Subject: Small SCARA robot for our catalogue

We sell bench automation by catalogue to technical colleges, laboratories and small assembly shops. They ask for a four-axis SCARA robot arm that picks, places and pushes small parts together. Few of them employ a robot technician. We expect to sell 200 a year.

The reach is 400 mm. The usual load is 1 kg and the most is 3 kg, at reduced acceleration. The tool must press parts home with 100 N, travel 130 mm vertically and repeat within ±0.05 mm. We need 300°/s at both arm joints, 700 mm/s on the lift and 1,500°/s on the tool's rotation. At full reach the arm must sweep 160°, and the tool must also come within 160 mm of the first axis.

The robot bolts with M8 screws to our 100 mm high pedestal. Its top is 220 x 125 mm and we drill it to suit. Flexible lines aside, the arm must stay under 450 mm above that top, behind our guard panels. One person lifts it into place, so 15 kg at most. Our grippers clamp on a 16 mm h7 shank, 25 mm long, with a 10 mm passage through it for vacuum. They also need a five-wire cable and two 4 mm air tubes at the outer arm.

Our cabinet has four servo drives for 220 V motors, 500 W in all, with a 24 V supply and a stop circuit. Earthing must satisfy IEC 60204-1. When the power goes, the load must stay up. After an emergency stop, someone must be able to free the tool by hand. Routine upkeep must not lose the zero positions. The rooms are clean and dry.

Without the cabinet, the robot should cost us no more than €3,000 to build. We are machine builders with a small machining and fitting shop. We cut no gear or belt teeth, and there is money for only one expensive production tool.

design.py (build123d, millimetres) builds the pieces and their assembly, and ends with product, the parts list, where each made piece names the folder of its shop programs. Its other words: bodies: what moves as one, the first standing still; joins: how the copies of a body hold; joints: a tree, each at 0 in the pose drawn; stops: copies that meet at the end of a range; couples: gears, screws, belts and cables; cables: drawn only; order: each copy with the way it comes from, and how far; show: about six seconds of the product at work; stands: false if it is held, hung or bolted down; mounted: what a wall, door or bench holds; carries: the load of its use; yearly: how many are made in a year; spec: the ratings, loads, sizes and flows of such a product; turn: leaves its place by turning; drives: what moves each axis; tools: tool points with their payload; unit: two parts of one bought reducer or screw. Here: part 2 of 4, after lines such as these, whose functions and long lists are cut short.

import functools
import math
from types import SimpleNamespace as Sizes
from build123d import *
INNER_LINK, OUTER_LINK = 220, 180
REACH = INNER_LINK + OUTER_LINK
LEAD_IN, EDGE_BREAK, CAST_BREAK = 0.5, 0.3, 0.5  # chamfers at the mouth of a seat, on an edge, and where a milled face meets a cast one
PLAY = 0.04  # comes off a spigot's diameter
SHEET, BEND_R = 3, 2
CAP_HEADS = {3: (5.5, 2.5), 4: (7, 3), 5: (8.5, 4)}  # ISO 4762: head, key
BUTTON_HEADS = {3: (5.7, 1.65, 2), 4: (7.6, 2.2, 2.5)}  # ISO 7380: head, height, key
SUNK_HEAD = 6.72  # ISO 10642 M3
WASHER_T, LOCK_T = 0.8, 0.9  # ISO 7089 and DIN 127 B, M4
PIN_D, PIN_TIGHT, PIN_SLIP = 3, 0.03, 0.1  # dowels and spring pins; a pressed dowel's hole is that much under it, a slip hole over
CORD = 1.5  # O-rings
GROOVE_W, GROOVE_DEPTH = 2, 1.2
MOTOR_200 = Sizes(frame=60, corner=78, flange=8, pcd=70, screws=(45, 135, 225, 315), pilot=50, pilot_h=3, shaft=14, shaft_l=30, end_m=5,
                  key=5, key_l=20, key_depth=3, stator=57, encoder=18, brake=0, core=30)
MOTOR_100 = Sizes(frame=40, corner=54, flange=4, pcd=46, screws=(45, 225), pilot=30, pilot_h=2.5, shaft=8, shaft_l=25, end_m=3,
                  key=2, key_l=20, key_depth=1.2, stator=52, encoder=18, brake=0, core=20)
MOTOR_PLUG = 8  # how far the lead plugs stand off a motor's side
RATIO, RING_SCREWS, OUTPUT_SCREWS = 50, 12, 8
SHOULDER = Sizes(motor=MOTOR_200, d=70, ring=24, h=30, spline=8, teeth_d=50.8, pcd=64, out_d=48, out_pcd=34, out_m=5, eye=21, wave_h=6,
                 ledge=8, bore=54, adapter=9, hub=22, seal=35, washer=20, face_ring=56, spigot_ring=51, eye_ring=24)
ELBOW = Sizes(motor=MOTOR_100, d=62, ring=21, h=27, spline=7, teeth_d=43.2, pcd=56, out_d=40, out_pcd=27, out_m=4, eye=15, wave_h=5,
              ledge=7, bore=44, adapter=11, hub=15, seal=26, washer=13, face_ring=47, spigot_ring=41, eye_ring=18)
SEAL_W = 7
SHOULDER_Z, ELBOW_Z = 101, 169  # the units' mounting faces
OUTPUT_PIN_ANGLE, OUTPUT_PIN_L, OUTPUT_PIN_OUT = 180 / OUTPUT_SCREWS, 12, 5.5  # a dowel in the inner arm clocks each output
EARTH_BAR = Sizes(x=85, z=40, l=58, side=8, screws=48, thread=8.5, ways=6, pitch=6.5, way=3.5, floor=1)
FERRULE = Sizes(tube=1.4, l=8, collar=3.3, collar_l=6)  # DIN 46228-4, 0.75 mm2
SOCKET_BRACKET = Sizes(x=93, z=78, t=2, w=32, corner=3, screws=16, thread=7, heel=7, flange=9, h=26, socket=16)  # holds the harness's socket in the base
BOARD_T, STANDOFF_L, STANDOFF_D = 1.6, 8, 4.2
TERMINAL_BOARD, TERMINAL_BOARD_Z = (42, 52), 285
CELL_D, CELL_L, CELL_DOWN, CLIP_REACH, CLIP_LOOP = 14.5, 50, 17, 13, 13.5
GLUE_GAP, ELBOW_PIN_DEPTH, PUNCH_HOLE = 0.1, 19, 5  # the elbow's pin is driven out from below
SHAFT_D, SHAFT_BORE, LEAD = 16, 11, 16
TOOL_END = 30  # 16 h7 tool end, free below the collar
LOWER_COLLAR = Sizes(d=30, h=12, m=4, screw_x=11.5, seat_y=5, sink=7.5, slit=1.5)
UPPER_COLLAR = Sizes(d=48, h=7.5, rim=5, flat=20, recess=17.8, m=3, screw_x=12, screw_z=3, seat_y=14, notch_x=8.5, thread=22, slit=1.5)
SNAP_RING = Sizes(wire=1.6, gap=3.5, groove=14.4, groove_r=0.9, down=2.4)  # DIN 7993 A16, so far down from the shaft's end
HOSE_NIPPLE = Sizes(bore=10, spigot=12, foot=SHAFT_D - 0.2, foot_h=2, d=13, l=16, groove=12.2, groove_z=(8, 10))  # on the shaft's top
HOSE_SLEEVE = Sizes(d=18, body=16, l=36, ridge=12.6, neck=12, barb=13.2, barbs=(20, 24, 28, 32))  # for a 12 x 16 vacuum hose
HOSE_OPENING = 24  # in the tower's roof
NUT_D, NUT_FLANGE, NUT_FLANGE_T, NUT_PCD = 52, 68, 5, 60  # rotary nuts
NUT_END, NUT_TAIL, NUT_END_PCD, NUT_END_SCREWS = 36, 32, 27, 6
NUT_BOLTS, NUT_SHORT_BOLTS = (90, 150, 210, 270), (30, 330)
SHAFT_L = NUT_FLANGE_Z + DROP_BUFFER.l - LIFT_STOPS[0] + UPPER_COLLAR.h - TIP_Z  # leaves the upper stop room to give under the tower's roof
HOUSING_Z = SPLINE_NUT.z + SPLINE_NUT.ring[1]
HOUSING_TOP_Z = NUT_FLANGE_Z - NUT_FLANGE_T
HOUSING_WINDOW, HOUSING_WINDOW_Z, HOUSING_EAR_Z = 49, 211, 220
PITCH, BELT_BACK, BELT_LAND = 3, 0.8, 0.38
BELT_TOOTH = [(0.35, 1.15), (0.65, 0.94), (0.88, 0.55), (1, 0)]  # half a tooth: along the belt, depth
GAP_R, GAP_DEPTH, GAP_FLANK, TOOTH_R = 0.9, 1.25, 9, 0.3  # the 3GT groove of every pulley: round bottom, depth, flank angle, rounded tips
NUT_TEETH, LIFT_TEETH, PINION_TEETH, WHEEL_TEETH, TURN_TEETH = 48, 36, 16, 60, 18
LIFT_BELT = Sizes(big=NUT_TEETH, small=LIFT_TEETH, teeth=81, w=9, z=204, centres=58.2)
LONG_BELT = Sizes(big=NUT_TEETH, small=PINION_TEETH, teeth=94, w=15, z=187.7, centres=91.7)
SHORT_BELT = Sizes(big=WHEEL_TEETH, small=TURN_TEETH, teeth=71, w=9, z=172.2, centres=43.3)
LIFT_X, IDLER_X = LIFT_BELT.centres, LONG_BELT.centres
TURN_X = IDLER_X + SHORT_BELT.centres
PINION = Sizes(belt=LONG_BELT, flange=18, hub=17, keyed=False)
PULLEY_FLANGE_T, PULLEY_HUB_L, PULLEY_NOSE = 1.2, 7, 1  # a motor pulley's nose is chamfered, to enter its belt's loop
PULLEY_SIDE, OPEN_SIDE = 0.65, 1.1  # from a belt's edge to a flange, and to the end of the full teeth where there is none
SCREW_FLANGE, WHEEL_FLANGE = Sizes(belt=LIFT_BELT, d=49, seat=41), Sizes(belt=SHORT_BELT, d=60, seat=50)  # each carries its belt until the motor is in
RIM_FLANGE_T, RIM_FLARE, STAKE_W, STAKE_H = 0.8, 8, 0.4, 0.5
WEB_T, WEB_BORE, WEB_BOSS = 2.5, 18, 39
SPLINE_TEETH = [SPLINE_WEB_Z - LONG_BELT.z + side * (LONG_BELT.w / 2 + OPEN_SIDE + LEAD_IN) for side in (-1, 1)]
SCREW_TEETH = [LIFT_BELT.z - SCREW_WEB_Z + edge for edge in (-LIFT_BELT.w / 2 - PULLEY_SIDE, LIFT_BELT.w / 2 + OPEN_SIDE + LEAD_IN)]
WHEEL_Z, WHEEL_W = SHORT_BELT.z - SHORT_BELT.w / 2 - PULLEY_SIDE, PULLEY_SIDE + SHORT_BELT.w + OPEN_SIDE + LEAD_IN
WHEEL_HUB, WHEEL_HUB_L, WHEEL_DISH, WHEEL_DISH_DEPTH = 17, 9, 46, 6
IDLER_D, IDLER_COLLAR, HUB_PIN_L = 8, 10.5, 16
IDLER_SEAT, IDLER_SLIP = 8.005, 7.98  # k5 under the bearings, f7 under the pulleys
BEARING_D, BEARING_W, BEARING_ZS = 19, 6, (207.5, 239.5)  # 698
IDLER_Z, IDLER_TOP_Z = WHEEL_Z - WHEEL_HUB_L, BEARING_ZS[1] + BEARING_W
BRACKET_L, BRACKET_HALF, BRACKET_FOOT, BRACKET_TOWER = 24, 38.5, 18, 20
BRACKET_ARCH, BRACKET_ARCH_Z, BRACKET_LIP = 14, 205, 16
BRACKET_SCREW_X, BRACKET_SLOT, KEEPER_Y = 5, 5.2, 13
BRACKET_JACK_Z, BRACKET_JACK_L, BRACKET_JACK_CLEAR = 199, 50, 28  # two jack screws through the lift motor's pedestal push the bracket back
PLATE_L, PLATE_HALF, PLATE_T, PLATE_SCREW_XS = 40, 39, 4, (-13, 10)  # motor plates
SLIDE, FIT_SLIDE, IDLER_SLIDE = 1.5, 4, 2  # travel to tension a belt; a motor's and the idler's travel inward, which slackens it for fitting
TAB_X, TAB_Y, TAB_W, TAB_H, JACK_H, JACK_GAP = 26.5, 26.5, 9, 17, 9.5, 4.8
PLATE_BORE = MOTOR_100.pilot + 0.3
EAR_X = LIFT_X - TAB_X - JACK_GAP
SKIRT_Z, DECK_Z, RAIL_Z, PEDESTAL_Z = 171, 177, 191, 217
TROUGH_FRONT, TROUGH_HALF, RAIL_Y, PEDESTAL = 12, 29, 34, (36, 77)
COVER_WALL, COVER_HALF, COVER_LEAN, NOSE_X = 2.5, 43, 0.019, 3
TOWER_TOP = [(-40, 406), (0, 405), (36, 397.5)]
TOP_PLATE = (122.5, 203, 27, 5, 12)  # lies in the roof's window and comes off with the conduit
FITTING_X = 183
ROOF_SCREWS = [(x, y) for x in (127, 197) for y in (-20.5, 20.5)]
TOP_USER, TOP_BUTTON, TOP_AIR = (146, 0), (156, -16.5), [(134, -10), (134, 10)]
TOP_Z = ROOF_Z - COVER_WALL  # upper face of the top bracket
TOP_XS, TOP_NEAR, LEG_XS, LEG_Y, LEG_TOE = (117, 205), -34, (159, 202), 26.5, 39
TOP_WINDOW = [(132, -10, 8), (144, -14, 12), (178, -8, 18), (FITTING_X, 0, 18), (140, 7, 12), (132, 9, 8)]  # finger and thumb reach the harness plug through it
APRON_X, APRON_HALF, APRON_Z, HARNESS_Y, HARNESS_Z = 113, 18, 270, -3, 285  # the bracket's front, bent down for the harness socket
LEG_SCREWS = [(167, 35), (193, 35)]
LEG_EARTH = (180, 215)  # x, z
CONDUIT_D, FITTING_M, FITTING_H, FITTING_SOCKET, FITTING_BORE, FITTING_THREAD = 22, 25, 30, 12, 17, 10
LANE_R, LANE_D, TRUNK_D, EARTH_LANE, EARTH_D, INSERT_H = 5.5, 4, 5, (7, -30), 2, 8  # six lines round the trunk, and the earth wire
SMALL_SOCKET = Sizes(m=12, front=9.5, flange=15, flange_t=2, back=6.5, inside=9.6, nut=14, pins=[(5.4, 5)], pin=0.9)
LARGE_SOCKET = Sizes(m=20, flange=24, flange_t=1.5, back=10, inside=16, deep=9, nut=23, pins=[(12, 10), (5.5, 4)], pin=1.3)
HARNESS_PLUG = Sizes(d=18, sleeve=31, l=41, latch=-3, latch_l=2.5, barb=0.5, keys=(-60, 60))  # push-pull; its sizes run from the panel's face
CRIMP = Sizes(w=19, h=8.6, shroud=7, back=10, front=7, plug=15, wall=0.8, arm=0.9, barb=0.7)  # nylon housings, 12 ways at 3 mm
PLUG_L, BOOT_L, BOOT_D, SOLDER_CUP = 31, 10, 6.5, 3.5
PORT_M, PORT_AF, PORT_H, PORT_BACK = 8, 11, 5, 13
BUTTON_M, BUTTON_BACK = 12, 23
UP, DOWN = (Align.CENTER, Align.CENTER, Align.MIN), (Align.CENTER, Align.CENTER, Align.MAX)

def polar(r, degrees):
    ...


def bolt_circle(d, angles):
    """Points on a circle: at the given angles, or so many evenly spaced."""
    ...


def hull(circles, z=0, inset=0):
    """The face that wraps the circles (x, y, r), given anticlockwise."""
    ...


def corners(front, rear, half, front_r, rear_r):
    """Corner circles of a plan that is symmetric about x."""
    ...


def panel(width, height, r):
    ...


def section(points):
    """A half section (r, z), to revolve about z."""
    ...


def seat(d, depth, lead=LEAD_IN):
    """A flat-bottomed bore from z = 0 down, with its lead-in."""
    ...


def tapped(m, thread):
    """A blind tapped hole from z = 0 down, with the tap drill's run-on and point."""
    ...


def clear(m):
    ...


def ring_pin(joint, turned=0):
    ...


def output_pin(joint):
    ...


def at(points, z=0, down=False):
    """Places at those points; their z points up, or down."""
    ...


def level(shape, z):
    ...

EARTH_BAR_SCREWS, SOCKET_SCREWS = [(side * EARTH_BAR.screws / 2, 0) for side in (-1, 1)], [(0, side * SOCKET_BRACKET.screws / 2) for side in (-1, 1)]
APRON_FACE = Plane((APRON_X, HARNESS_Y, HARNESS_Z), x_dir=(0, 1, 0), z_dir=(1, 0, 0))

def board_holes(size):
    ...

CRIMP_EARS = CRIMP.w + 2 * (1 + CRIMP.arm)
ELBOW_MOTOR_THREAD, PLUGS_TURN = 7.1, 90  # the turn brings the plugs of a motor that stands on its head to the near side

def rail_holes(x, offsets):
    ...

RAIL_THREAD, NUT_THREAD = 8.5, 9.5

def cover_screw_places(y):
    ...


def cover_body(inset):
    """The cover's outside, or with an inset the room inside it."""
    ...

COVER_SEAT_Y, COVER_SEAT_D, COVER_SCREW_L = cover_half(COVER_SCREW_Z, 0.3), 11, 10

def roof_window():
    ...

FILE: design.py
def make_cover():
    with BuildPart() as cover:
        add(cover_body(0))
        add(cover_body(COVER_WALL), mode=Mode.SUBTRACT)
        add(roof_window(), mode=Mode.SUBTRACT)
        with Locations((0, 0, TOWER_TOP[1][1])):  # the hose sleeve rises through the tower's roof
            Cylinder(HOSE_OPENING / 2, 20, mode=Mode.SUBTRACT)
        with Locations(*cover_screw_places(COVER_SEAT_Y)):
            Cylinder(COVER_SEAT_D / 2, 2, align=UP, mode=Mode.SUBTRACT)
            Cylinder(clear(4), 5, align=DOWN, mode=Mode.SUBTRACT)
    return cover.part


# ================================================================ lift and turn drives
def make_nut_housing():
    """Stands on the spline nut's flange and carries the screw nut; the belts leave by its window."""
    r = (NUT_FLANGE - PLAY) / 2
    with BuildPart() as housing:
        revolve(section([(NUT_D / 2, HOUSING_Z), (r - LEAD_IN, HOUSING_Z), (r, HOUSING_Z + LEAD_IN), (r, HOUSING_TOP_Z), (NUT_D / 2 + LEAD_IN, HOUSING_TOP_Z),
                         (NUT_D / 2, HOUSING_TOP_Z - LEAD_IN)]), Axis.Z)
        with BuildSketch(Plane.XY.offset(HOUSING_EAR_Z)):  # ears for the jack screws
            add(housing_top())
            Circle(r - 1, mode=Mode.SUBTRACT)
        extrude(amount=HOUSING_TOP_Z - HOUSING_EAR_Z)
        with Locations((0, 0, HOUSING_Z)):
            Box(NUT_FLANGE, HOUSING_WINDOW, HOUSING_WINDOW_Z - HOUSING_Z, align=(Align.MIN, Align.CENTER, Align.MIN), mode=Mode.SUBTRACT)
        with Locations(*at(bolt_circle(NUT_PCD, NUT_BOLTS), HOUSING_TOP_Z)):
            Hole(clear(4))
        with Locations(*at(bolt_circle(NUT_PCD, NUT_SHORT_BOLTS), HOUSING_TOP_Z)):
            add(tapped(4, RAIL_THREAD), mode=Mode.SUBTRACT)
    return housing.part


def housing_top():
    """Round, with a square ear on each side of the window."""
    r = (NUT_FLANGE - PLAY) / 2
    with BuildSketch() as top:
        Circle(r)
        Rectangle(EAR_X, 2 * r, align=(Align.MIN, Align.CENTER))
        fillet(top.vertices().filter_by_position(Axis.X, EAR_X - 0.1, EAR_X + 0.1).filter_by(lambda v: abs(v.Y) > r - 0.1), 2)
        fillet(top.vertices().filter_by_position(Axis.X, EAR_X - 0.1, EAR_X + 0.1).filter_by(lambda v: abs(v.Y) < r - 3), 6.5)
    return top.face()


def pitch_r(teeth):
    return teeth * PITCH / (2 * math.pi)


def tip_r(teeth):
    return round(pitch_r(teeth) - BELT_LAND, 2)


@functools.cache
def toothed(teeth):
    """The section of a 3GT pulley; the first groove lies on +x."""
    centre, (across, inward) = GAP_R - GAP_DEPTH, polar(GAP_R, GAP_FLANK)
    mouth = across + (1 - centre + inward) * math.tan(math.radians(GAP_FLANK))
    with BuildSketch() as gap:
        with BuildLine():
            bottom = ThreePointArc((centre - inward, across), (-GAP_DEPTH, 0), (centre - inward, -across))
            Polyline(bottom @ 1, (1, -mouth), (1, mouth), bottom @ 0)
        make_face()
    with BuildSketch() as wheel:
        Circle(tip_r(teeth))
        with PolarLocations(tip_r(teeth), teeth):
            add(gap.sketch, mode=Mode.SUBTRACT)
        fillet(wheel.vertices().filter_by(lambda v: math.hypot(v.X, v.Y) > tip_r(teeth) - 0.01), TOOTH_R)
    return wheel.face()


def led_in(teeth, low, high):
    """Half section of a pulley's rim, from its lower face up; the chamfers lead the belt on."""
    r, edge = tip_r(teeth) + LEAD_IN, 2 * LEAD_IN
    return [(r - edge, low), (r, low + edge), (r, high - edge), (r - edge, high)]


def flanged_rim(flange, low, high, staked=False):
    """Half section of a rim from the end of its flange's spigot up; the teeth begin at low. Staking turns the spigot's edge out over the flange."""
    r, under, rim = (flange.seat - PLAY) / 2, low - RIM_FLANGE_T, led_in(flange.belt.big, low, high)
    end = under - STAKE_H
    stake = [(r - 0.1 - 2 * STAKE_W, end), (r - 0.1 - STAKE_W, under), (r - 0.1, end), (r + STAKE_W, end), (r + STAKE_W, under), (r, under)]
    return [*(stake if staked else [(r, end)]), (r, low), (rim[1][0], low), *rim[2:]]


def nut_pulley_cup(height):
    """From the mouth of the cup that fits the nut's end, down to the web's outer face at z = 0."""
    return [(NUT_END / 2 + LEAD_IN, height), (NUT_END / 2, height - LEAD_IN), (NUT_END / 2, WEB_T), (WEB_BORE / 2, WEB_T), (WEB_BORE / 2, 0)]


def nut_pulley(rim):
    """A rim that begins below the web makes a recess there, one that begins above it a boss."""
    low, high = rim[0][1], rim[-1][1]
    step = (WEB_BOSS + 1 if low < 0 else WEB_BOSS) / 2
    with BuildPart() as pulley:
        extrude(Pos(0, 0, min(low, 0)) * toothed(NUT_TEETH), amount=high - min(low, 0), dir=(0, 0, 1))
        revolve(section([(step, 0), (step, low), *rim, *nut_pulley_cup(high)]), Axis.Z, mode=Mode.INTERSECT)
        with Locations(*at(bolt_circle(NUT_END_PCD, NUT_END_SCREWS), 0, down=True)):
            CounterSinkHole(clear(3), SUNK_HEAD / 2, WEB_T, counter_sink_angle=90)
    return pulley.part


def make_spline_pulley():
    return nut_pulley(led_in(NUT_TEETH, *SPLINE_TEETH))


def make_screw_pulley(staked=True):
    return nut_pulley(flanged_rim(SCREW_FLANGE, *SCREW_TEETH, staked))


def set_screw_places(r, z):
    """One on the key, at +x, and one at +y; z points outward."""
    return [Rot(0, 0, a) * Location((r, 0, z), (0, 90, 0)) for a in (0, 90)]


def cross_hole(z):
    """For a spring pin, along x."""
    return Solid.make_cylinder(PIN_D / 2, 2 * HUB_PIN_L, Plane((-HUB_PIN_L, 0, z), z_dir=(1, 0, 0)))


def pulley_hub_z(pulley):
    return pulley.belt.w / 2 + PULLEY_SIDE + PULLEY_FLANGE_T


HUB_PIN_ZS = (WHEEL_HUB_L / 2 - 0.5, LONG_BELT.z + pulley_hub_z(PINION) + PULLEY_HUB_L / 2 - IDLER_Z)  # from the idler shaft's lower end


def wheel_outside(staked=False):
    """From the hub's end at z = 0 up."""
    rim = flanged_rim(WHEEL_FLANGE, WHEEL_HUB_L, WHEEL_HUB_L + WHEEL_W, staked)
    return [(WHEEL_HUB / 2 - LEAD_IN, 0), (WHEEL_HUB / 2, LEAD_IN), (WHEEL_HUB / 2, rim[0][1]), *rim]


def make_idler_wheel(staked=True):
    top = WHEEL_HUB_L + WHEEL_W
    dish = [(WHEEL_DISH / 2, top), (WHEEL_DISH / 2, top - WHEEL_DISH_DEPTH), (IDLER_D / 2, top - WHEEL_DISH_DEPTH)]
    with BuildPart() as wheel:
        extrude(toothed(WHEEL_TEETH), amount=top, dir=(0, 0, 1))
        revolve(section([(IDLER_D / 2, 0), *wheel_outside(staked), *dish]), Axis.Z, mode=Mode.INTERSECT)
        add(cross_hole(HUB_PIN_ZS[0]), mode=Mode.SUBTRACT)
    return wheel.part


def idler_profile():
    """From the lower end at z = 0 up; the collar lies between the two inner rings."""
    slip, r, collar, top = IDLER_SLIP / 2, IDLER_SEAT / 2, IDLER_COLLAR / 2, IDLER_TOP_Z - IDLER_Z
    step, low, high = BEARING_ZS[0] - IDLER_Z, BEARING_ZS[0] + BEARING_W - IDLER_Z, BEARING_ZS[1] - IDLER_Z
    return [(slip - LEAD_IN, 0), (slip, LEAD_IN), (slip, step - 1), (r, step), (r, low), (collar, low), (collar, high), (r, high), (r, top - LEAD_IN), (r - LEAD_IN, top)]


def make_idler_shaft():
    with BuildPart() as shaft:
        revolve(section([(0, 0), *idler_profile(), (0, IDLER_TOP_Z - IDLER_Z)]), Axis.Z)
        add([cross_hole(z) for z in HUB_PIN_ZS], mode=Mode.SUBTRACT)
    return shaft.part


SPACER_D, SPACER_L = BEARING_D - 0.1, BEARING_ZS[1] - BEARING_ZS[0] - BEARING_W


def make_idler_spacer():
    """Lies between the two outer rings."""
    with BuildPart() as spacer:
        Cylinder(SPACER_D / 2, SPACER_L, align=UP)
        chamfer(spacer.edges().filter_by(GeomType.CIRCLE), EDGE_BREAK)
        Hole(BRACKET_LIP / 2)
    return spacer.part


BRACKET_PLAN = panel(BRACKET_L, 2 * BRACKET_HALF, 2)
BRACKET_SLOTS = [[(-BRACKET_SCREW_X - SLIDE, y, BRACKET_SLOT / 2), (BRACKET_SCREW_X + IDLER_SLIDE, y, BRACKET_SLOT / 2)] for y in (-RAIL_Y, RAIL_Y)]
KEEPERS, KEEPER_THREAD = [(0, -KEEPER_Y), (0, KEEPER_Y)], 9.5


def make_idler_bracket():
    with BuildPart() as bracket:
        extrude(hull(BRACKET_PLAN, RAIL_Z), amount=IDLER_TOP_Z - RAIL_Z)
        with Locations((0, 0, RAIL_Z)):  # arch over the long belt
            Box(BRACKET_L, 2 * BRACKET_ARCH, BRACKET_ARCH_Z - RAIL_Z, align=UP, mode=Mode.SUBTRACT)
        with Locations(*[(0, side * (BRACKET_TOWER + 10), RAIL_Z + BRACKET_FOOT) for side in (-1, 1)]):
            Box(BRACKET_L, 20, IDLER_TOP_Z - RAIL_Z, align=UP, mode=Mode.SUBTRACT)
        for slot in BRACKET_SLOTS:
            extrude(hull(slot, RAIL_Z), amount=BRACKET_FOOT, mode=Mode.SUBTRACT)
        with Locations((0, 0, IDLER_TOP_Z)):
            add(seat(BEARING_D, IDLER_TOP_Z - BEARING_ZS[0]), mode=Mode.SUBTRACT)
            Hole(BRACKET_LIP / 2)
            with Locations(*KEEPERS):  # two washers keep the upper bearing in
                add(tapped(4, KEEPER_THREAD), mode=Mode.SUBTRACT)
    return bracket.part


def bent_strip(points, thickness):
    """The section of a sheet along its middle line, with its bends."""
    with BuildSketch() as strip:
        with BuildLine():
            FilletPolyline(*points, radius=BEND_R + thickness / 2)
        trace(line_width=thickness)
    return strip.face()


def plate_cutouts():
    slots = [[(x - SLIDE, y, clear(4)), (x + FIT_SLIDE, y, clear(4))] for x, y in rail_holes(0, PLATE_SCREW_XS)]
    return [hull(slot) for slot in slots]


JACK_PLACES = [Location((-TAB_X, side * TAB_Y, JACK_H), (0, 90, 0)) for side in (-1, 1)]


def make_motor_plate():
    """Slides on its slots; two jack screws in the tabs tension the belt."""
    with BuildPart() as plate:
        extrude(hull(panel(PLATE_L, 2 * PLATE_HALF, 2)), amount=PLATE_T)
        middle = PLATE_T / 2
        tab = bent_strip([(-PLATE_L / 2, middle), (middle - TAB_X, middle), (middle - TAB_X, TAB_H)], PLATE_T)
        for side in (-1, 1):
            extrude(Plane.XZ.offset(side * TAB_Y) * tab, amount=TAB_W / 2, both=True)
        Hole(PLATE_BORE / 2)
        with Locations(*bolt_circle(MOTOR_100.pcd, MOTOR_100.screws)):
            Hole(2)
        for slot in plate_cutouts():
            extrude(slot, amount=PLATE_T, mode=Mode.SUBTRACT)
        with Locations(*JACK_PLACES):
            Cylinder(1.5, PLATE_T, align=UP, mode=Mode.SUBTRACT)
    return plate.part


def top_holes():
    return [((FITTING_X, 0), FITTING_M + 0.3), (TOP_USER, SMALL_SOCKET.m + 0.2), (TOP_BUTTON, BUTTON_M + 0.2), *[(p, PORT_M + 0.2) for p in TOP_AIR],
            *[(p, 2 * clear(3)) for p in ROOF_SCREWS]]


def make_top_plate():
    """Carries the conduit, the user's ports and the brake button. With it, three plugs and the vacuum hose off, the cover lifts free;
    the terminal board's capacitor keeps the encoders' counts meanwhile."""
    with BuildPart() as plate:
        extrude(hull(corners(*TOP_PLATE)), amount=SHEET)
        for point, d in top_holes():
            with Locations(point):
                Hole(d / 2)
    return plate.part


LEG_STANDOFFS = [(sum(LEG_XS) / 2 + x, TERMINAL_BOARD_Z + z) for x, z in board_holes(TERMINAL_BOARD)]
TOP_FAR, TOP_CORNER, TOP_REAR_CORNER = LEG_Y - BEND_R, 6, 18
APRON_ROOT, HARNESS_HOLE = APRON_X + BEND_R, LARGE_SOCKET.m + 0.2


def top_outline():
    with BuildSketch() as top:
        Polygon((TOP_XS[0], TOP_NEAR), (TOP_XS[1], TOP_NEAR), (TOP_XS[1], TOP_FAR - 2), (LEG_XS[1], TOP_FAR - 2), (LEG_XS[1], TOP_FAR), (TOP_XS[0], TOP_FAR), align=None)
        fillet(top.vertices().group_by(Axis.X)[0], 3)
        fillet(top.vertices().group_by(Axis.X)[-1].sort_by(Axis.Y)[0], TOP_REAR_CORNER)
    return top.face()


def make_top_bracket():
    """Stands on the far rail and carries the top plate, the roof, the terminal board and the harness socket."""
    with BuildPart() as bracket:
        extrude(Pos(0, 0, TOP_Z - SHEET) * top_outline(), amount=SHEET, dir=(0, 0, 1))
        middle = SHEET / 2
        leg = bent_strip([(TOP_FAR - 1, TOP_Z - middle), (LEG_Y + middle, TOP_Z - middle), (LEG_Y + middle, RAIL_Z + middle), (LEG_TOE, RAIL_Z + middle)], SHEET)
        extrude(Plane.YZ.offset(LEG_XS[0]) * leg, amount=LEG_XS[1] - LEG_XS[0], dir=(1, 0, 0))
        fillet(bracket.edges().filter_by(Axis.Z).group_by(Axis.Y)[-1].sort_by(Axis.X)[-1], TOP_CORNER)
        apron = bent_strip([(TOP_XS[0], TOP_Z - middle), (APRON_X - middle, TOP_Z - middle), (APRON_X - middle, APRON_Z)], SHEET)
        extrude(Plane.XZ * apron, amount=APRON_HALF, both=True)
        extrude(hull(TOP_WINDOW, TOP_Z), amount=-SHEET, mode=Mode.SUBTRACT)
        with Locations(APRON_FACE):
            Cylinder(HARNESS_HOLE / 2, SHEET, align=DOWN, mode=Mode.SUBTRACT)
        with Locations(*at(ROOF_SCREWS, TOP_Z)):
            Cylinder(1.5, SHEET, align=DOWN, mode=Mode.SUBTRACT)
        with Locations(*at(LEG_SCREWS, RAIL_Z)):
            Cylinder(clear(4), SHEET, align=UP, mode=Mode.SUBTRACT)
        for (x, z), d in [(p, STANDOFF_D) for p in LEG_STANDOFFS] + [(LEG_EARTH, 4)]:
            with Locations(Location((x, LEG_Y, z), (-90, 0, 0))):
                Cylinder(d / 2, SHEET, align=UP, mode=Mode.SUBTRACT)
    return bracket.part


COLLAR_SCREW = Location((LOWER_COLLAR.screw_x, LOWER_COLLAR.seat_y, LOWER_COLLAR.h / 2), (-90, 0, 0))


def make_lower_collar():
    collar = LOWER_COLLAR
    with BuildPart() as ring:
        Cylinder(collar.d / 2, collar.h, align=UP)
        Hole(SHAFT_D / 2)
        chamfer(ring.edges().filter_by(GeomType.CIRCLE), EDGE_BREAK)
        Box(collar.d, collar.slit, collar.h, align=(Align.MIN, Align.CENTER, Align.MIN), mode=Mode.SUBTRACT)
        with Locations(COLLAR_SCREW):
            Cylinder(collar.sink / 2, collar.d, align=UP, mode=Mode.SUBTRACT)
            Cylinder(clear(collar.m), collar.seat_y, align=DOWN, mode=Mode.SUBTRACT)
            Cylinder(collar.m / 2, collar.d, align=DOWN, mode=Mode.SUBTRACT)
    return ring.part


UPPER_COLLAR_SCREW = Location((UPPER_COLLAR.screw_x, UPPER_COLLAR.seat_y, UPPER_COLLAR.screw_z), (-90, 0, 0))


def upper_collar_outside():
    """From the top down to the landing face at z = 0; the cone follows the tower's slanted roof."""
    collar, r = UPPER_COLLAR, UPPER_COLLAR.d / 2
    return [(collar.flat / 2, collar.h), (r, collar.rim), (r, EDGE_BREAK), (r - EDGE_BREAK, 0)]


def upper_collar_inside():
    """From the top down: the recess that hoops the snap ring in its groove, the 45 degree seat that bears on it, and the bore."""
    collar, bore, recess = UPPER_COLLAR, SHAFT_D / 2, UPPER_COLLAR.recess / 2
    foot = collar.h - SNAP_RING.down - SNAP_RING.wire / math.sqrt(2)
    return [(recess, collar.h), (recess, foot + recess - bore), (bore, foot), (bore, EDGE_BREAK), (bore + EDGE_BREAK, 0)]


def make_upper_collar():
    """The down stop: clamped round the shaft and backed by a snap ring, it lands on a buffer that doesn't turn."""
    collar = UPPER_COLLAR
    with BuildPart() as ring:
        revolve(section(upper_collar_outside() + upper_collar_inside()[::-1]), Axis.Z)
        Box(collar.d, collar.slit, collar.h, align=(Align.MIN, Align.CENTER, Align.MIN), mode=Mode.SUBTRACT)
        with Locations((collar.notch_x, collar.seat_y)):  # room for the screw's head
            Box(collar.d, collar.d, collar.h, align=Align.MIN, mode=Mode.SUBTRACT)
        with Locations(UPPER_COLLAR_SCREW):
            Cylinder(clear(collar.m), collar.seat_y, align=DOWN, mode=Mode.SUBTRACT)
            add(tapped(collar.m, collar.thread), mode=Mode.SUBTRACT)
    return ring.part


def make_hose_nipple():
    """Its spigot is glued in the shaft's bore. Its foot, on z = 0, is no wider than the shaft, so the upper collar still comes off over it."""
    nipple = HOSE_NIPPLE
    bore, spigot, foot, r, groove = nipple.bore / 2, (SHAFT_BORE - GLUE_GAP) / 2, nipple.foot / 2, nipple.d / 2, nipple.groove / 2
    low, high = nipple.groove_z
    with BuildPart() as stub:
        revolve(section([(bore, -nipple.spigot), (spigot, -nipple.spigot), (spigot, 0), (foot, 0), (foot, nipple.foot_h), (r, nipple.foot_h), (r, low), (groove, low),
                         (groove, high), (r, high), (r, nipple.l - LEAD_IN), (r - LEAD_IN, nipple.l), (bore, nipple.l)]), Axis.Z)
    return stub.part


def make_hose_sleeve():
    """Snapped on the nipple, it swivels there, and the vacuum draws it down on the nipple's foot. The model turns it with the shaft."""
    nipple, sleeve = HOSE_NIPPLE, HOSE_SLEEVE
    bore, inside, ridge, neck, r = nipple.bore / 2, nipple.d / 2 + 0.1, sleeve.ridge / 2, sleeve.neck / 2, sleeve.d / 2
    low, high, end = nipple.groove_z[0] - nipple.foot_h, nipple.groove_z[1] - nipple.foot_h, nipple.l - nipple.foot_h + 0.5
    barbs = [p for z in sleeve.barbs for p in ((neck, z), (sleeve.barb / 2, z))]
    with BuildPart() as swivel:
        revolve(section([(inside, 0), (r, 0), (r, sleeve.body), (neck, sleeve.body), *barbs, (neck, sleeve.l), (bore, sleeve.l), (bore, end), (inside, end),
                         (inside, high - 0.2), (ridge, high - 0.6), (ridge, low + 0.4), (inside, low)]), Axis.Z)
    return swivel.part


# ================================================================ bought: motors (face on z = 0, shaft up, plugs toward +x)
def motor_outline(motor, relieved):
    with BuildSketch() as outline:
        Rectangle(motor.frame, motor.frame)
        Circle(motor.corner / 2, mode=Mode.INTERSECT)
        if relieved:  # channels for the flange screws
            with Locations(*bolt_circle(motor.pcd + 4, MOTOR_200.screws)):
                Circle(6.2, mode=Mode.SUBTRACT)
    return outline.sketch


def motor_plugs(motor):
    """Heights of the power plug and the encoder plug."""
    return -motor.stator + 12, -motor.stator - motor.brake - motor.encoder / 2


def make_motor_stator(motor):
    with BuildPart() as stator:
        extrude(motor_outline(motor, False), amount=-motor.flange)
        extrude(motor_outline(motor, True), amount=-motor.stator)
        Cylinder((motor.pilot - PLAY) / 2, motor.pilot_h, align=UP)
        with Locations((motor.frame / 2, 0, motor_plugs(motor)[0])):
            Box(2 * MOTOR_PLUG, 14, 14)
        with Locations(*bolt_circle(motor.pcd, motor.screws)):
            Cylinder(clear(4), motor.flange, align=DOWN, mode=Mode.SUBTRACT)
        Hole(motor.shaft / 2 + 1.55)
        with Locations((0, 0, -10)):
            Cylinder(motor.core / 2 + 0.5, motor.stator - 18, align=DOWN, mode=Mode.SUBTRACT)
    return stator.part


def key_middle(motor):
    return motor.shaft_l - 1.5 - motor.key_l / 2


def key_place(motor):
    return Plane((motor.shaft / 2 - motor.key_depth, 0, key_middle(motor)), x_dir=(0, 0, 1), z_dir=(1, 0, 0)).location


def make_motor_rotor(motor):
    r, neck, core, back = motor.shaft / 2 - 0.005, motor.shaft / 2 + 1.5, motor.core / 2, -motor.stator - motor.brake
    disc = [(neck, back + 8), (motor.core * 0.7, back + 8), (motor.core * 0.7, back + 11), (neck, back + 11)] if motor.brake else []
    with BuildPart() as rotor:
        revolve(section([(0, back - 8), (core, back - 8), (core, back - 6), (neck, back - 6), *disc, (neck, 8.2 - motor.stator), (core, 8.2 - motor.stator), (core, -10.2), (neck, -10.2),
                         (neck, motor.pilot_h + 0.5), (r, motor.pilot_h + 0.5), (r, motor.shaft_l - LEAD_IN), (r - LEAD_IN, motor.shaft_l), (0, motor.shaft_l)]), Axis.Z)
        with BuildSketch(Plane(key_place(motor))):
            SlotOverall(motor.key_l, motor.key)
        extrude(amount=motor.key, mode=Mode.SUBTRACT)
        with Locations((0, 0, motor.shaft_l)):
            Cylinder(motor.end_m / 2, 2.5 * motor.end_m + 1, align=DOWN, mode=Mode.SUBTRACT)
    return rotor.part


def make_motor_encoder(motor):
    with BuildPart() as encoder:
        extrude(Pos(0, 0, -motor.stator - motor.brake) * motor_outline(motor, True), amount=-motor.encoder)
        with Locations((motor.frame / 2, 0, motor_plugs(motor)[1])):
            Box(2 * MOTOR_PLUG, 12, 12)
        with Locations((0, 0, -motor.stator - motor.brake)):
            Cylinder(motor.core / 2 + 2, motor.encoder - 6, align=DOWN, mode=Mode.SUBTRACT)
    return encoder.part


def make_motor_brake(motor):
    with BuildPart() as brake:
        extrude(Pos(0, 0, -motor.stator) * motor_outline(motor, True), amount=-motor.brake)
        Hole(motor.shaft / 2 + 2)
        with Locations((0, 0, 7.8 - motor.stator - motor.brake)):
            Cylinder(motor.core * 0.7 + 0.5, 3.4, align=UP, mode=Mode.SUBTRACT)
        with Locations((motor.frame / 2, 0, -motor.stator - motor.brake / 2)):
            Box(2 * MOTOR_PLUG, 8, 8)
    return brake.part


def make_key(motor):
    with BuildPart() as key:  # DIN 6885 A
        with BuildSketch():
            SlotOverall(motor.key_l, motor.key)
        extrude(amount=motor.key)
    return key.part


def keyway_top(motor):
    return motor.shaft / 2 + motor.key - motor.key_depth + 0.2


# ================================================================ bought: strain wave units (mounting face on z = 0, output up); their fine teeth are drawn smooth
def ring_groove(bore, z, way):
    middle = (bore + CORD) / 2
    return section([(middle - GROOVE_W / 2, z), (middle + GROOVE_W / 2, z), (middle + GROOVE_W / 2, z + way * GROOVE_DEPTH), (middle - GROOVE_W / 2, z + way * GROOVE_DEPTH)])


def make_circular_spline(joint):
    with BuildPart() as ring:
        revolve(section([(joint.teeth_d / 2 + 0.05, 0), (joint.d / 2 - LEAD_IN, 0), ((joint.d - PLAY) / 2, LEAD_IN), ((joint.d - PLAY) / 2, joint.spline),
                         (joint.teeth_d / 2 + 0.05, joint.spline)]), Axis.Z)
        revolve(ring_groove(joint.face_ring, 0, 1), Axis.Z, mode=Mode.SUBTRACT)
        with Locations(*bolt_circle(joint.pcd, RING_SCREWS)):
            Hole(clear(3))
        with Locations(ring_pin(joint)):
            Hole((PIN_D + PLAY) / 2)
    return ring.part


def race(joint):
    """Radius and height of the crossed rollers."""
    return joint.teeth_d / 2 + 1, joint.ring - 3


def make_bearing_ring(joint):
    r, z = race(joint)
    with BuildPart() as ring:
        revolve(section([(r + 0.05, joint.spline), ((joint.d - PLAY) / 2, joint.spline), ((joint.d - PLAY) / 2, joint.ring - 0.3), (joint.d / 2 - 0.3, joint.ring), (r + 0.05, joint.ring),
                         (r + 0.05, z + 2.05), (r + 2.1, z), (r + 0.05, z - 2.05)]), Axis.Z)
        with Locations(*bolt_circle(joint.pcd, RING_SCREWS)):
            Hole(clear(3))
    return ring.part


def output_thread(joint):
    return 2 * joint.out_m - 0.5 * (joint.out_m - 6)


def make_flexspline(joint):
    """The cup with the output hub, which is the inner ring of the bearing, and its rollers."""
    (r, z), cup, out, floor = race(joint), joint.teeth_d / 2, (joint.out_d - PLAY) / 2, joint.ring - 6
    with BuildPart() as flexspline:
        revolve(section([(cup - 0.8, 1), (cup, 1), (cup, joint.spline), (cup - 0.3, joint.spline + 1), (cup - 0.3, floor), (r, floor), (r, z - 2), (r + 2, z), (r, z + 2), (r, joint.ring),
                         (out, joint.ring), (out, joint.h - LEAD_IN), (out - LEAD_IN, joint.h), (joint.eye / 2, joint.h), (joint.eye / 2, floor), (cup - 0.8, floor)]), Axis.Z)
        revolve(ring_groove(joint.eye_ring, joint.h, -1), Axis.Z, mode=Mode.SUBTRACT)
        with Locations(*at(bolt_circle(joint.out_pcd, OUTPUT_SCREWS), joint.h)):
            Cylinder(joint.out_m / 2, output_thread(joint), align=DOWN, mode=Mode.SUBTRACT)
        with Locations((*output_pin(joint), joint.h)):
            add(seat(PIN_D + PLAY, OUTPUT_PIN_OUT + 1, EDGE_BREAK), mode=Mode.SUBTRACT)
    return flexspline.part

def motor_face(joint):
    return -joint.ledge - joint.adapter


def hub_top(joint):
    return motor_face(joint) + joint.motor.shaft_l + 0.2


def make_wave_generator(joint):
    motor, r, hub = joint.motor, joint.teeth_d / 2 - 0.85, joint.hub / 2
    low, top, balls = motor_face(joint) + motor.pilot_h + 0.5, 1.5 + joint.wave_h, r - 3.2
    with BuildPart() as wave:
        revolve(section([(motor.shaft / 2, low), (hub - 0.8, low), (hub, low + 2), (hub, 1.5), (r, 1.5), (r, top), (balls + 1.4, top), (balls + 1.4, top - 3), (balls - 1.4, top - 3),
                         (balls - 1.4, top), (hub, top), (hub, hub_top(joint)), (motor.shaft / 2, hub_top(joint))]), Axis.Z)
        with Locations((0, 0, top - 2.4)):
            with PolarLocations(balls, 23):
                Sphere(1.8)
        Box(keyway_top(motor), motor.key, 3 * motor.shaft_l, align=(Align.MIN, Align.CENTER, Align.CENTER), mode=Mode.SUBTRACT)
    return wave.part


def make_lip_seal(joint):  # drawn as fitted: free, it is 0.2 over its seat and its lip 1 under the hub
    r, h, w = joint.hub / 2, (joint.seal - joint.hub) / 2, SEAL_W
    ring = [(0.93, 0), (1, 0.1), (1, 0.9), (0.93, 1), (0.76, 1), (0.72, 0.95), (0.72, 0.28)]
    lip = [(0.3, 0.28), (0.25, 0.42), (0.36, 0.6), (0.36, 0.88), (0.3, 0.95), (0.23, 0.95), (0, 0.72), (0.205, 0.28), (0.22, 0)]
    with BuildPart() as seal:
        revolve(section([(r + a * h, b * w) for a, b in ring] + [(r + a * w, b * w) for a, b in lip]), Axis.Z)
    return seal.part


def make_o_ring(bore):
    with BuildPart() as ring:
        Torus((bore + CORD) / 2, CORD / 2)
    return ring.part


# ================================================================ bought: ball screw spline
def make_tool_shaft():
    """Tip on z = 0: 16 h7 tool end with flat and dimple, 11 bore, one screw groove, three spline grooves, and a DIN 7993 ring groove at the top."""
    r, ball, start = SHAFT_D / 2 - 0.005, 1.6, TOOL_END + LOWER_COLLAR.h + 3
    turn = Helix(LEAD, LEAD, r + 0.7, center=(0, 0, start), mode=Mode.PRIVATE)
    groove = Solid.sweep(Face(Wire.make_circle(ball, Plane(turn @ 0, x_dir=(1, 0, 0), z_dir=(0, 1, 0)))), turn, is_frenet=True)
    with BuildPart() as shaft:
        Cylinder(r, SHAFT_L, align=UP, rotation=(0, 0, 30))
        chamfer(shaft.edges().filter_by(GeomType.CIRCLE), LEAD_IN)
        for k in range(math.ceil((SHAFT_L + ball - start) / LEAD)):
            add(Pos(0, 0, k * LEAD) * groove, mode=Mode.SUBTRACT)
        with PolarLocations(r + 0.5, 3):
            Cylinder(ball, SHAFT_L, align=UP, mode=Mode.SUBTRACT)
        Hole(SHAFT_BORE / 2)
        with Locations((0, 0, SHAFT_L - SNAP_RING.down)):
            Torus(SNAP_RING.groove / 2 + SNAP_RING.groove_r, SNAP_RING.groove_r, mode=Mode.SUBTRACT)
        with Locations(Rot(0, 0, -60) * Pos(r - 1, 0, 15)):
            Box(2, SHAFT_D, 10, align=(Align.MIN, Align.CENTER, Align.CENTER), mode=Mode.SUBTRACT)
        with Locations(Location((-r, 0, 15), (0, 90, 0))):
            Cone(3, 0, 3, align=(Align.CENTER, Align.CENTER, Align.CENTER), mode=Mode.SUBTRACT)
    return shaft.part


def make_snap_ring():
    gap = math.degrees(2 * math.asin(SNAP_RING.gap / SHAFT_D))
    with BuildPart() as ring:
        Torus(SHAFT_D / 2, SNAP_RING.wire / 2, major_angle=360 - gap, rotation=(0, 0, gap / 2))
    return ring.part


NUT_RACE = 20


def nut_rows(nut):
    return nut.ring[0] + 4.5, nut.ring[1] - 4.5


def make_nut_ring(nut):
    """The outer ring of a rotary nut, with its flange on top and two ball rows."""
    (low, top), r, body, flange = nut.ring, NUT_RACE + 0.05, (NUT_D - PLAY) / 2, (NUT_FLANGE - PLAY) / 2
    rows = [p for z in nut_rows(nut)[::-1] for p in ((r, z + 2.05), (r + 2.05, z), (r, z - 2.05))]
    with BuildPart() as ring:
        revolve(section([(r, low), (body - LEAD_IN, low), (body, low + LEAD_IN), (body, top - NUT_FLANGE_T), (flange, top - NUT_FLANGE_T), (flange, top), (r, top), *rows]), Axis.Z)
        with Locations(*bolt_circle(NUT_PCD, NUT_BOLTS + NUT_SHORT_BOLTS)):
            Hole(clear(4))
    return ring.part


def make_nut_core(nut, splined):
    """The turning nut; its wide end takes the pulley."""
    (low, top), (tail, head), bore = nut.ring, [(d - PLAY) / 2 for d in nut.ends], SHAFT_D / 2 + 0.03
    rows = [p for z in nut_rows(nut) for p in ((NUT_RACE, z - 2), (NUT_RACE + 2, z), (NUT_RACE, z + 2))]
    with BuildPart() as core:
        revolve(section([(bore, 0), (tail - LEAD_IN, 0), (tail, LEAD_IN), (tail, low), (NUT_RACE, low), *rows, (NUT_RACE, top), (head, top), (head, nut.l - LEAD_IN),
                         (head - LEAD_IN, nut.l), (bore, nut.l)]), Axis.Z)
        if splined:
            with Locations((0, 0, 5)):
                with PolarLocations(SHAFT_D / 2 + 0.5, 3):
                    Cylinder(1.56, nut.l - 10, align=UP)
        with Locations(*at(bolt_circle(NUT_END_PCD, NUT_END_SCREWS), nut.l * splined, down=not splined)):
            Cylinder(1.5, 7, align=DOWN, mode=Mode.SUBTRACT)
    return core.part


# ================================================================ bought: belts, flanged pulleys, bearings
def belt_slant(belt):
    return math.asin((pitch_r(belt.big) - pitch_r(belt.small)) / belt.centres)


def belt_point(belt, s, h):
    """The point s along the loop, clockwise from the top of the big pulley, and h outside the pitch line."""
    r1, r2, a = pitch_r(belt.big), pitch_r(belt.small), belt_slant(belt)
    run, wrap = belt.centres * math.cos(a), r2 * (math.pi - 2 * a)
    if s < run:
        return (r1 + h) * math.sin(a) + s * math.cos(a), (r1 + h) * math.cos(a) - s * math.sin(a)
    if s < run + wrap:
        t = math.pi / 2 - a - (s - run) / r2
        return belt.centres + (r2 + h) * math.cos(t), (r2 + h) * math.sin(t)
    if s < 2 * run + wrap:
        s -= run + wrap
        return belt.centres + (r2 + h) * math.sin(a) - s * math.cos(a), -(r2 + h) * math.cos(a) - s * math.sin(a)
    t = a - math.pi / 2 - (s - 2 * run - wrap) / r1
    return (r1 + h) * math.cos(t), (r1 + h) * math.sin(t)


def belt_phase(belt, clock):
    """Where the first tooth lies, for a big pulley that is turned by clock."""
    return (math.pi / 2 - belt_slant(belt) - math.radians(clock)) * pitch_r(belt.big) % PITCH


def small_clock(belt, clock):
    """How far the small pulley is turned to mesh."""
    a = belt_slant(belt)
    return math.degrees(math.pi / 2 - a - (belt_phase(belt, clock) - belt.centres * math.cos(a)) / pitch_r(belt.small)) % (360 / belt.small)


def make_belt(belt, clock=0):
    half = [(u, -BELT_LAND - depth) for u, depth in BELT_TOOTH]
    tooth = [(-u, h) for u, h in half[::-1]] + half
    inside = [belt_point(belt, belt_phase(belt, clock) + k * PITCH + u, h) for k in range(belt.teeth) for u, h in tooth]
    back = hull([(0, 0, pitch_r(belt.big) + BELT_BACK), (belt.centres, 0, pitch_r(belt.small) + BELT_BACK)])
    with BuildPart() as loop:
        extrude(Pos(0, 0, -belt.w / 2) * Face(back.outer_wire(), [Wire.make_polygon(inside)]), amount=belt.w, dir=(0, 0, 1))
    return loop.part


def make_flanged_pulley(pulley):
    """The belt's middle on z = 0, the hub above. A motor's pulley has a nose in place of the lower flange, so that it drops into its belt."""
    top, hub_z, r = pulley.belt.w / 2 + PULLEY_SIDE, pulley_hub_z(pulley) + PULLEY_HUB_L / 2, tip_r(pulley.belt.small)
    low = -pulley.belt.w / 2 - OPEN_SIDE - PULLEY_NOSE if pulley.keyed else -top
    with BuildPart() as wheel:
        extrude(Pos(0, 0, low) * toothed(pulley.belt.small), amount=top - low, dir=(0, 0, 1))
        if pulley.keyed:
            revolve(section([(r - PULLEY_NOSE, low), (r + 1, low), (r + 1, low + PULLEY_NOSE + 1)]), Axis.Z, mode=Mode.SUBTRACT)
        with Locations(*[(0, 0, side * (top + PULLEY_FLANGE_T / 2)) for side in ((1,) if pulley.keyed else (-1, 1))]):
            Cylinder(pulley.flange / 2, PULLEY_FLANGE_T)
        with Locations((0, 0, pulley_hub_z(pulley))):
            Cylinder(pulley.hub / 2, PULLEY_HUB_L, align=UP)
        Hole(IDLER_D / 2 + 0.005)
        if pulley.keyed:
            Box(keyway_top(MOTOR_100), MOTOR_100.key, 50, align=(Align.MIN, Align.CENTER, Align.CENTER), mode=Mode.SUBTRACT)
            with Locations(*set_screw_places(2, hub_z)):
                Cylinder(2, pulley.hub, align=UP, mode=Mode.SUBTRACT)
        else:
            add(cross_hole(hub_z), mode=Mode.SUBTRACT)
    return wheel.part


def make_rim_flange(flange):
    """Its face against the teeth on z = 0; beyond their tips it flares away from the belt."""
    bore, tip, r = flange.seat / 2, tip_r(flange.belt.big), flange.d / 2
    drop = (r - tip) * math.tan(math.radians(RIM_FLARE))
    with BuildPart() as ring:
        revolve(section([(bore, -0.2), (bore + 0.2, 0), (tip, 0), (r, -drop), (r, -drop - RIM_FLANGE_T), (tip, -RIM_FLANGE_T), (bore, -RIM_FLANGE_T)]), Axis.Z)
    return ring.part


def make_ring(bore, outside, height):
    with BuildPart() as ring:
        Cylinder(outside / 2, height, align=UP)
        Hole(bore / 2)
    return ring.part


# ================================================================ bought: fittings and panel parts (the panel's outer face on z = 0)
def hexagon(across, z=0):
    with BuildSketch(Plane.XY.offset(z)) as flats:
        RegularPolygon(across / 2, 6, major_radius=False)
    return flats.sketch


def make_conduit_fitting():
    with BuildPart() as fitting:
        revolve(section([(0, -FITTING_THREAD), (FITTING_M / 2 - 1, -FITTING_THREAD), (FITTING_M / 2, 1 - FITTING_THREAD), (FITTING_M / 2, 0), (13.3, 0),
                         (13.3, FITTING_SOCKET), (15, FITTING_SOCKET + 1.5), (15, FITTING_H - 4), (13, FITTING_H), (0, FITTING_H)]), Axis.Z)
        extrude(hexagon(28), amount=9)
        with Locations((0, 0, FITTING_H)):
            CounterBoreHole(FITTING_BORE / 2, CONDUIT_D / 2 + 0.1, FITTING_H - FITTING_SOCKET)
        with Locations((0, 0, FITTING_SOCKET + 3)):  # grip flutes
            with PolarLocations(15.4, 16, start_angle=11):
                Cylinder(1.1, 9, align=UP, mode=Mode.SUBTRACT)
        with BuildSketch(Plane.XZ):  # the tab that lets the conduit go
            Polygon((13, FITTING_H - 5), (15, FITTING_H - 5), (17, FITTING_H - 2), (17, FITTING_H - 1), (13, FITTING_H - 1), align=None)
        extrude(amount=2, both=True)
    return fitting.part


def make_fitting_insert():
    """Grips each line, so that no pull reaches a plug."""
    with BuildPart() as insert:
        Cylinder(FITTING_BORE / 2, INSERT_H, align=DOWN)
        for points, d in (([(0, 0)], TRUNK_D), (bolt_circle(2 * LANE_R, 6), LANE_D), ([polar(*EARTH_LANE)], EARTH_D)):
            with Locations(*points):
                Hole(d / 2)
    return insert.part


def make_panel_nut(m, across, height):
    with BuildPart() as nut:
        extrude(hexagon(across), amount=height)
        Hole(m / 2)
    return nut.part


def make_socket(socket):
    """A round connector that is put in from behind."""
    front, back = socket.front - SHEET, -SHEET - socket.back
    with BuildPart() as shell:
        revolve(section([(0, back), (socket.m / 2, back), (socket.m / 2, -SHEET - socket.flange_t), (socket.flange / 2, -SHEET - socket.flange_t), (socket.flange / 2, -SHEET),
                         (socket.m / 2, -SHEET), (socket.m / 2, front - 0.4), (socket.m / 2 - 0.4, front), (socket.inside / 2, front), (socket.inside / 2, -1), (0, -1)]), Axis.Z)
        with Locations((0, socket.inside / 2, 0)):  # keyway
            Box(2, 1.2, front, align=UP, mode=Mode.SUBTRACT)
        for d, count in socket.pins:
            with Locations(*at(bolt_circle(d, count), back - SOLDER_CUP)):
                Cylinder(socket.pin / 2, front - 2 - back + SOLDER_CUP, align=UP)
    return shell.part


def make_flush_socket(socket, keyways):
    """A push-pull connector that is put in from the front; its keyways admit only its own plug."""
    back = -SHEET - socket.back
    with BuildPart() as shell:
        revolve(section([(0, back), (socket.m / 2, back), (socket.m / 2, 0), (socket.flange / 2, 0), (socket.flange / 2, 0.5), (socket.flange / 2 - 1, socket.flange_t),
                         (socket.inside / 2, socket.flange_t), (socket.inside / 2, -socket.deep), (0, -socket.deep)]), Axis.Z)
        with Locations((0, 0, HARNESS_PLUG.latch)):  # the groove that the plug's latches catch in
            Cylinder(socket.inside / 2 + HARNESS_PLUG.barb + 0.1, HARNESS_PLUG.latch_l + 0.3, align=DOWN, mode=Mode.SUBTRACT)
        with Locations(*[Rot(0, 0, a) * Pos(0, socket.inside / 2, socket.flange_t) for a in keyways]):
            Box(2, 1.6, socket.deep, align=DOWN, mode=Mode.SUBTRACT)
        for d, count in socket.pins:
            with Locations(*at(bolt_circle(d, count), back - SOLDER_CUP)):
                Cylinder(socket.pin / 2, SOLDER_CUP + socket.back - 1, align=UP)
    return shell.part


def make_user_plug():
    front = SMALL_SOCKET.front - SHEET
    with BuildPart() as plug:
        revolve(section([(SMALL_SOCKET.m / 2, 2.5), (7.5, 2.5), (7.5, 11), (6.5, 11.5), (6.5, 17), (4.5, PLUG_L - 4), (4.5, PLUG_L - 1), (BOOT_D / 2, PLUG_L - 1),
                         (BOOT_D / 2, PLUG_L - 9), (0, PLUG_L - 9), (0, front), (SMALL_SOCKET.m / 2, front)]), Axis.Z)
        with Locations((0, 0, 2.5)):  # grip of the coupling ring
            with PolarLocations(7.5, 24):
                Box(0.7, 0.8, 7, align=UP, mode=Mode.SUBTRACT)
    return plug.part


def make_harness_plug():
    """It latches as it is pushed home; drawing its ribbed sleeve back lets the latches go."""
    plug, socket = HARNESS_PLUG, LARGE_SOCKET
    r, nose, end, face, catch = plug.d / 2, socket.inside / 2 - 0.05, 0.2 - socket.deep, socket.flange_t, plug.latch - 0.05
    with BuildPart() as shell:
        revolve(section([(0, end), (nose - 0.3, end), (nose, end + 0.3), (nose, face), (r, face), (r, plug.sleeve), (r - 1, plug.sleeve + 1), (r - 1, plug.l), (0, plug.l)]), Axis.Z)
        barb = Rot(0, 0, -12) * section([(nose - 0.2, catch), (nose + plug.barb, catch), (nose, catch - plug.latch_l), (nose - 0.2, catch - plug.latch_l)])
        for angle in (-90, 90):
            revolve(Rot(0, 0, angle) * barb, Axis.Z, 24)
        with Locations((0, 0, end)):  # the latches spring in toward the insulator
            add(make_ring(2 * nose - 2.2, 2 * nose - 1, face - end), mode=Mode.SUBTRACT)
        with Locations(*[Rot(0, 0, a) * Pos(0, nose, face) for a in plug.keys]):
            Box(1.8, 0.9, 3, align=DOWN)
        for d, count in socket.pins:
            with Locations(*at(bolt_circle(d, count), end)):
                Cylinder(socket.pin / 2, 6, align=UP, mode=Mode.SUBTRACT)
        with Locations(*[(0, 0, plug.sleeve - 3 * k) for k in range(1, 6)]):
            add(make_ring(plug.d - 0.8, plug.d + 1, 1), mode=Mode.SUBTRACT)
    return shell.part


def make_base_socket():
    """Pushed in from the wires' side until its two ears snap behind the bracket; the plug's latch takes the ramp on +y."""
    side, ear, top, t = CRIMP.w / 2, CRIMP_EARS / 2, CRIMP.shroud / 2, SOCKET_BRACKET.t
    with BuildPart() as housing:
        Box(CRIMP.w, CRIMP.h, CRIMP.back, align=DOWN)
        Box(CRIMP.w, CRIMP.shroud, CRIMP.front, align=UP)
        with Locations((0, 0, -t)):
            Box(CRIMP.w, CRIMP.h + 3, 1.2, align=DOWN)
        with BuildSketch(Plane.XZ):
            Polygon((side, CRIMP.front), (side, CRIMP.front - 1), (ear - CRIMP.arm, CRIMP.front - 1), (ear - CRIMP.arm, -t - 2), (ear, -t - 2), (ear, 0.05),
                    (ear + CRIMP.barb, 0.05), (ear, 3), (ear, CRIMP.front), align=None)
            mirror(about=Plane.YZ)
        extrude(amount=2, both=True)
        with BuildSketch(Plane.YZ):
            Polygon((top, CRIMP.front / 2), (top + CRIMP.barb + 0.1, CRIMP.front / 2), (top, CRIMP.front - 0.5), align=None)
        extrude(amount=1, both=True)
        with Locations((0, 0, CRIMP.front)):
            Box(CRIMP.w - 2 * CRIMP.wall, CRIMP.shroud - 2 * CRIMP.wall, CRIMP.front - 1, align=DOWN, mode=Mode.SUBTRACT)
    return housing.part


def make_base_plug():
    """It passes the tapped hole of the conduit fitting, so the harness is finished and tested on the bench."""
    under, hook, post = CRIMP.h / 2 + 0.6, CRIMP.front / 2 - 0.05, CRIMP.plug - 4
    with BuildPart() as housing:
        with Locations((0, 0, CRIMP.front)):
            Box(CRIMP.w, CRIMP.h, CRIMP.plug - CRIMP.front, align=UP)
            Box(CRIMP.w - 2 * CRIMP.wall - 0.2, CRIMP.shroud - 2 * CRIMP.wall - 0.2, CRIMP.front - 1.2, align=DOWN)
        with BuildSketch(Plane.YZ):
            Polygon((CRIMP.h / 2, post), (under, post), (under, hook), (CRIMP.shroud / 2 + 0.1, hook), (under, hook - 2.5), (under + CRIMP.arm, hook - 2.5),
                    (under + CRIMP.arm, CRIMP.plug), (under, CRIMP.plug), (under, post + 1), (CRIMP.h / 2, post + 1), align=None)
        extrude(amount=1.7, both=True)
    return housing.part


def make_plug_boot():
    with BuildPart() as boot:
        with Locations((0, 0, PLUG_L - 9)):
            Cylinder(BOOT_D / 2, BOOT_L + 9, align=UP)
        fillet(level(boot, PLUG_L + BOOT_L), 1)
    return boot.part


def make_air_port():
    with BuildPart() as port:
        extrude(hexagon(PORT_AF), amount=PORT_H)
        revolve(section([(0, 0), (PORT_M / 2, 0), (PORT_M / 2, -7), (1.3, -7), (1.3, 2.5 - PORT_BACK), (1.7, 2.5 - PORT_BACK), (1.3, -PORT_BACK), (0, -PORT_BACK)]), Axis.Z)
        with Locations((0, 0, PORT_H)):
            CounterBoreHole(0.9, 2.5, 6)
    return port.part


def make_push_button():
    with BuildPart() as button:
        revolve(section([(0, 1.8), (4.5, 1.8), (4.5, 1), (4.7, 1), (4.7, 1.5), (6.2, 1.5), (7, 0.7), (7, 0), (BUTTON_M / 2, 0), (BUTTON_M / 2, -12), (5, -12), (5, 5 - BUTTON_BACK),
                         (0, 5 - BUTTON_BACK)]), Axis.Z)
        with Locations((-2.5, 0, -BUTTON_BACK), (2.5, 0, -BUTTON_BACK)):
            Box(0.5, 2.2, 5, align=UP)
    return button.part


def make_cell():
    with BuildPart() as cell:
        Cylinder(CELL_D / 2, CELL_L, rotation=(0, 90, 0))
        fillet(cell.edges().filter_by(GeomType.CIRCLE), 0.8)
    return cell.part


def make_cell_clip():
    """A nylon P-clip: its eye on the z axis, its loop toward +y. It is drawn free; the cell spreads it."""
    with BuildPart() as clip:
        with BuildSketch(Plane.YZ):
            with Locations((CLIP_REACH, CELL_D / 2 + 1)):
                Circle(CLIP_LOOP / 2 + 1)
            Polygon((-4, 0), (CLIP_REACH, 0), (CLIP_REACH, 2), (-4, 2), align=None)
            with Locations((CLIP_REACH, CELL_D / 2 + 1)):
                Circle(CLIP_LOOP / 2, mode=Mode.SUBTRACT)
        extrude(amount=5, both=True)
        Cylinder(clear(3), 2, align=UP, mode=Mode.SUBTRACT)
    return clip.part


def make_earth_lug():
    with BuildPart() as lug:
        extrude(hull([(0, 0, 4), (8, 0, 1.6)]), amount=WASHER_T)
        with Locations((11, 0, 2.15)):
            Cylinder(2.15, 10, rotation=(0, 90, 0))
        Cylinder(2.15, 2, mode=Mode.SUBTRACT)
    return lug.part


EARTH_WAYS = [(k - (EARTH_BAR.ways - 1) / 2) * EARTH_BAR.pitch for k in range(EARTH_BAR.ways)]


def make_earth_bar():
    """Each way takes one ferrule from above, under a screw of its own."""
    side, middle = EARTH_BAR.side, EARTH_BAR.floor + EARTH_BAR.way / 2
    with BuildPart() as bar:
        Box(EARTH_BAR.l, side, side, align=UP)
        with Locations(*EARTH_BAR_SCREWS):
            Hole(clear(4))
        with Locations(*[(x, 0, middle) for x in EARTH_WAYS]):
            Cylinder(EARTH_BAR.way / 2, side, rotation=(90, 0, 0), mode=Mode.SUBTRACT)
            Cylinder(1.5, side, align=UP, mode=Mode.SUBTRACT)
    return bar.part


def make_ferrule():
    """Its collar stands on z = 0."""
    with BuildPart() as ferrule:
        Cylinder(FERRULE.tube / 2, FERRULE.l, align=DOWN)
        Cylinder(FERRULE.collar / 2, FERRULE.collar_l, align=UP)
    return ferrule.part


# ================================================================ bought: screws (the face that bears on z = 0, the shank down)
@functools.cache
def screw(m, length, head, key, key_depth):
    """A socket screw with that half section of its head, from the shank up."""
    with BuildPart() as bolt:
        revolve(section([(0, -length), (0.38 * m, -length), (m / 2, 0.12 * m - length), *head, (0, head[-1][1])]), Axis.Z)
        extrude(hexagon(key, head[-1][1]), amount=-key_depth, mode=Mode.SUBTRACT)
    return bolt.part


def cap_screw(m, length):
    d, key = CAP_HEADS[m]
    return screw(m, length, ((m / 2, 0), (d / 2, 0), (d / 2, 0.9 * m), (d / 2 - 0.1 * m, m)), key, 0.55 * m)


def button_screw(m, length):
    d, h, key = BUTTON_HEADS[m]
    return screw(m, length, ((m / 2, 0), (d / 2, 0), (d / 2, 0.15 * h), (0.45 * d, 0.4 * h), (0.35 * d, 0.75 * h), (0.2 * d, h)), key, 0.6 * h)


def flanged_screw():
    """ISO 7380-2, M4: its flange spreads the load on the plastic."""
    return screw(4, COVER_SCREW_L, ((2, 0), (4.7, 0), (4.7, 0.8), (3.3, 0.8), (2.7, 1.6), (1.6, 2.2)), 2.5, 1.3)


def sunk_screw(length):
    return screw(3, length, ((1.5, 1.5 - SUNK_HEAD / 2), (SUNK_HEAD / 2, 0)), 2, 1.3)


def set_screw(m, length):
    return screw(m, length, ((m / 2, 0),), m / 2, 0.4 * m)


def make_jack_bolt():
    with BuildPart() as bolt:  # ISO 4017 M4
        extrude(hexagon(7), amount=2.8)
        revolve(section([(0, 0), (2, 0), (2, 0.5 - BRACKET_JACK_L), (1.5, -BRACKET_JACK_L), (0, -BRACKET_JACK_L)]), Axis.Z)
    return bolt.part


def make_dowel(d, length):
    with BuildPart() as pin:  # ISO 2338 and ISO 8734
        Cylinder(d / 2, length, align=UP)
        chamfer(pin.edges().filter_by(GeomType.CIRCLE), d / 10)
    return pin.part


def make_spring_pin():
    with BuildPart() as pin:  # ISO 8752, along x, its slot in the line of the load
        Cylinder(PIN_D / 2, HUB_PIN_L, rotation=(0, 90, 0))
        chamfer(pin.edges().filter_by(GeomType.CIRCLE), EDGE_BREAK)
        Cylinder(PIN_D / 2 - 0.6, HUB_PIN_L, rotation=(0, 90, 0), mode=Mode.SUBTRACT)
        Box(HUB_PIN_L, PIN_D, 0.4, align=(Align.CENTER, Align.MIN, Align.CENTER), mode=Mode.SUBTRACT)
    return pin.part


def make_lock_washer():
    with BuildPart() as washer:  # DIN 127 B, M4, pressed flat
        add(make_ring(4.1, 7.6, LOCK_T))
        with Locations(Location((3, 0, LOCK_T / 2), (30, 0, 0))):
            Box(3, 0.3, 4, mode=Mode.SUBTRACT)
    return washer.part


# ================================================================ places
FLIP = Rot(180, 0, 0)
OUTER = Pos(-REACH, 0, 0)
SHOULDER_UNIT, ELBOW_UNIT = Pos(0, 0, SHOULDER_Z), Pos(-INNER_LINK, 0, ELBOW_Z) * FLIP
SHOULDER_MOTOR, ELBOW_MOTOR = SHOULDER_UNIT * Pos(0, 0, motor_face(SHOULDER)), ELBOW_UNIT * Pos(0, 0, motor_face(ELBOW))
PLUGS_NEAR = Rot(0, 0, PLUGS_TURN)
LIFT_PLATE, TURN_PLATE = OUTER * Pos(LIFT_X, 0, PEDESTAL_Z), OUTER * Pos(TURN_X, 0, RAIL_Z)
LIFT_MOTOR, TURN_MOTOR = [plate * Pos(0, 0, PLATE_T) * FLIP for plate in (LIFT_PLATE, TURN_PLATE)]
IDLER_CLOCK = (small_clock(LONG_BELT, 0) + 180 / PINION_TEETH) % (360 / PINION_TEETH) - 180 / PINION_TEETH
LIFT_CLOCK, TURN_CLOCK = small_clock(LIFT_BELT, 0), small_clock(SHORT_BELT, IDLER_CLOCK)
LIFT_ROTOR, TURN_ROTOR = LIFT_MOTOR * Rot(0, 0, -LIFT_CLOCK), TURN_MOTOR * Rot(0, 0, -TURN_CLOCK)
LIFT_WHEEL, TURN_WHEEL = OUTER * Pos(LIFT_X, 0, LIFT_BELT.z) * Rot(0, 0, LIFT_CLOCK), OUTER * Pos(TURN_X, 0, SHORT_BELT.z) * Rot(0, 0, TURN_CLOCK)
IDLER = OUTER * Pos(IDLER_X, 0, 0)
IDLER_SHAFT, IDLER_PINION = [IDLER * Pos(0, 0, z) * Rot(0, 0, IDLER_CLOCK) for z in (IDLER_Z, LONG_BELT.z)]
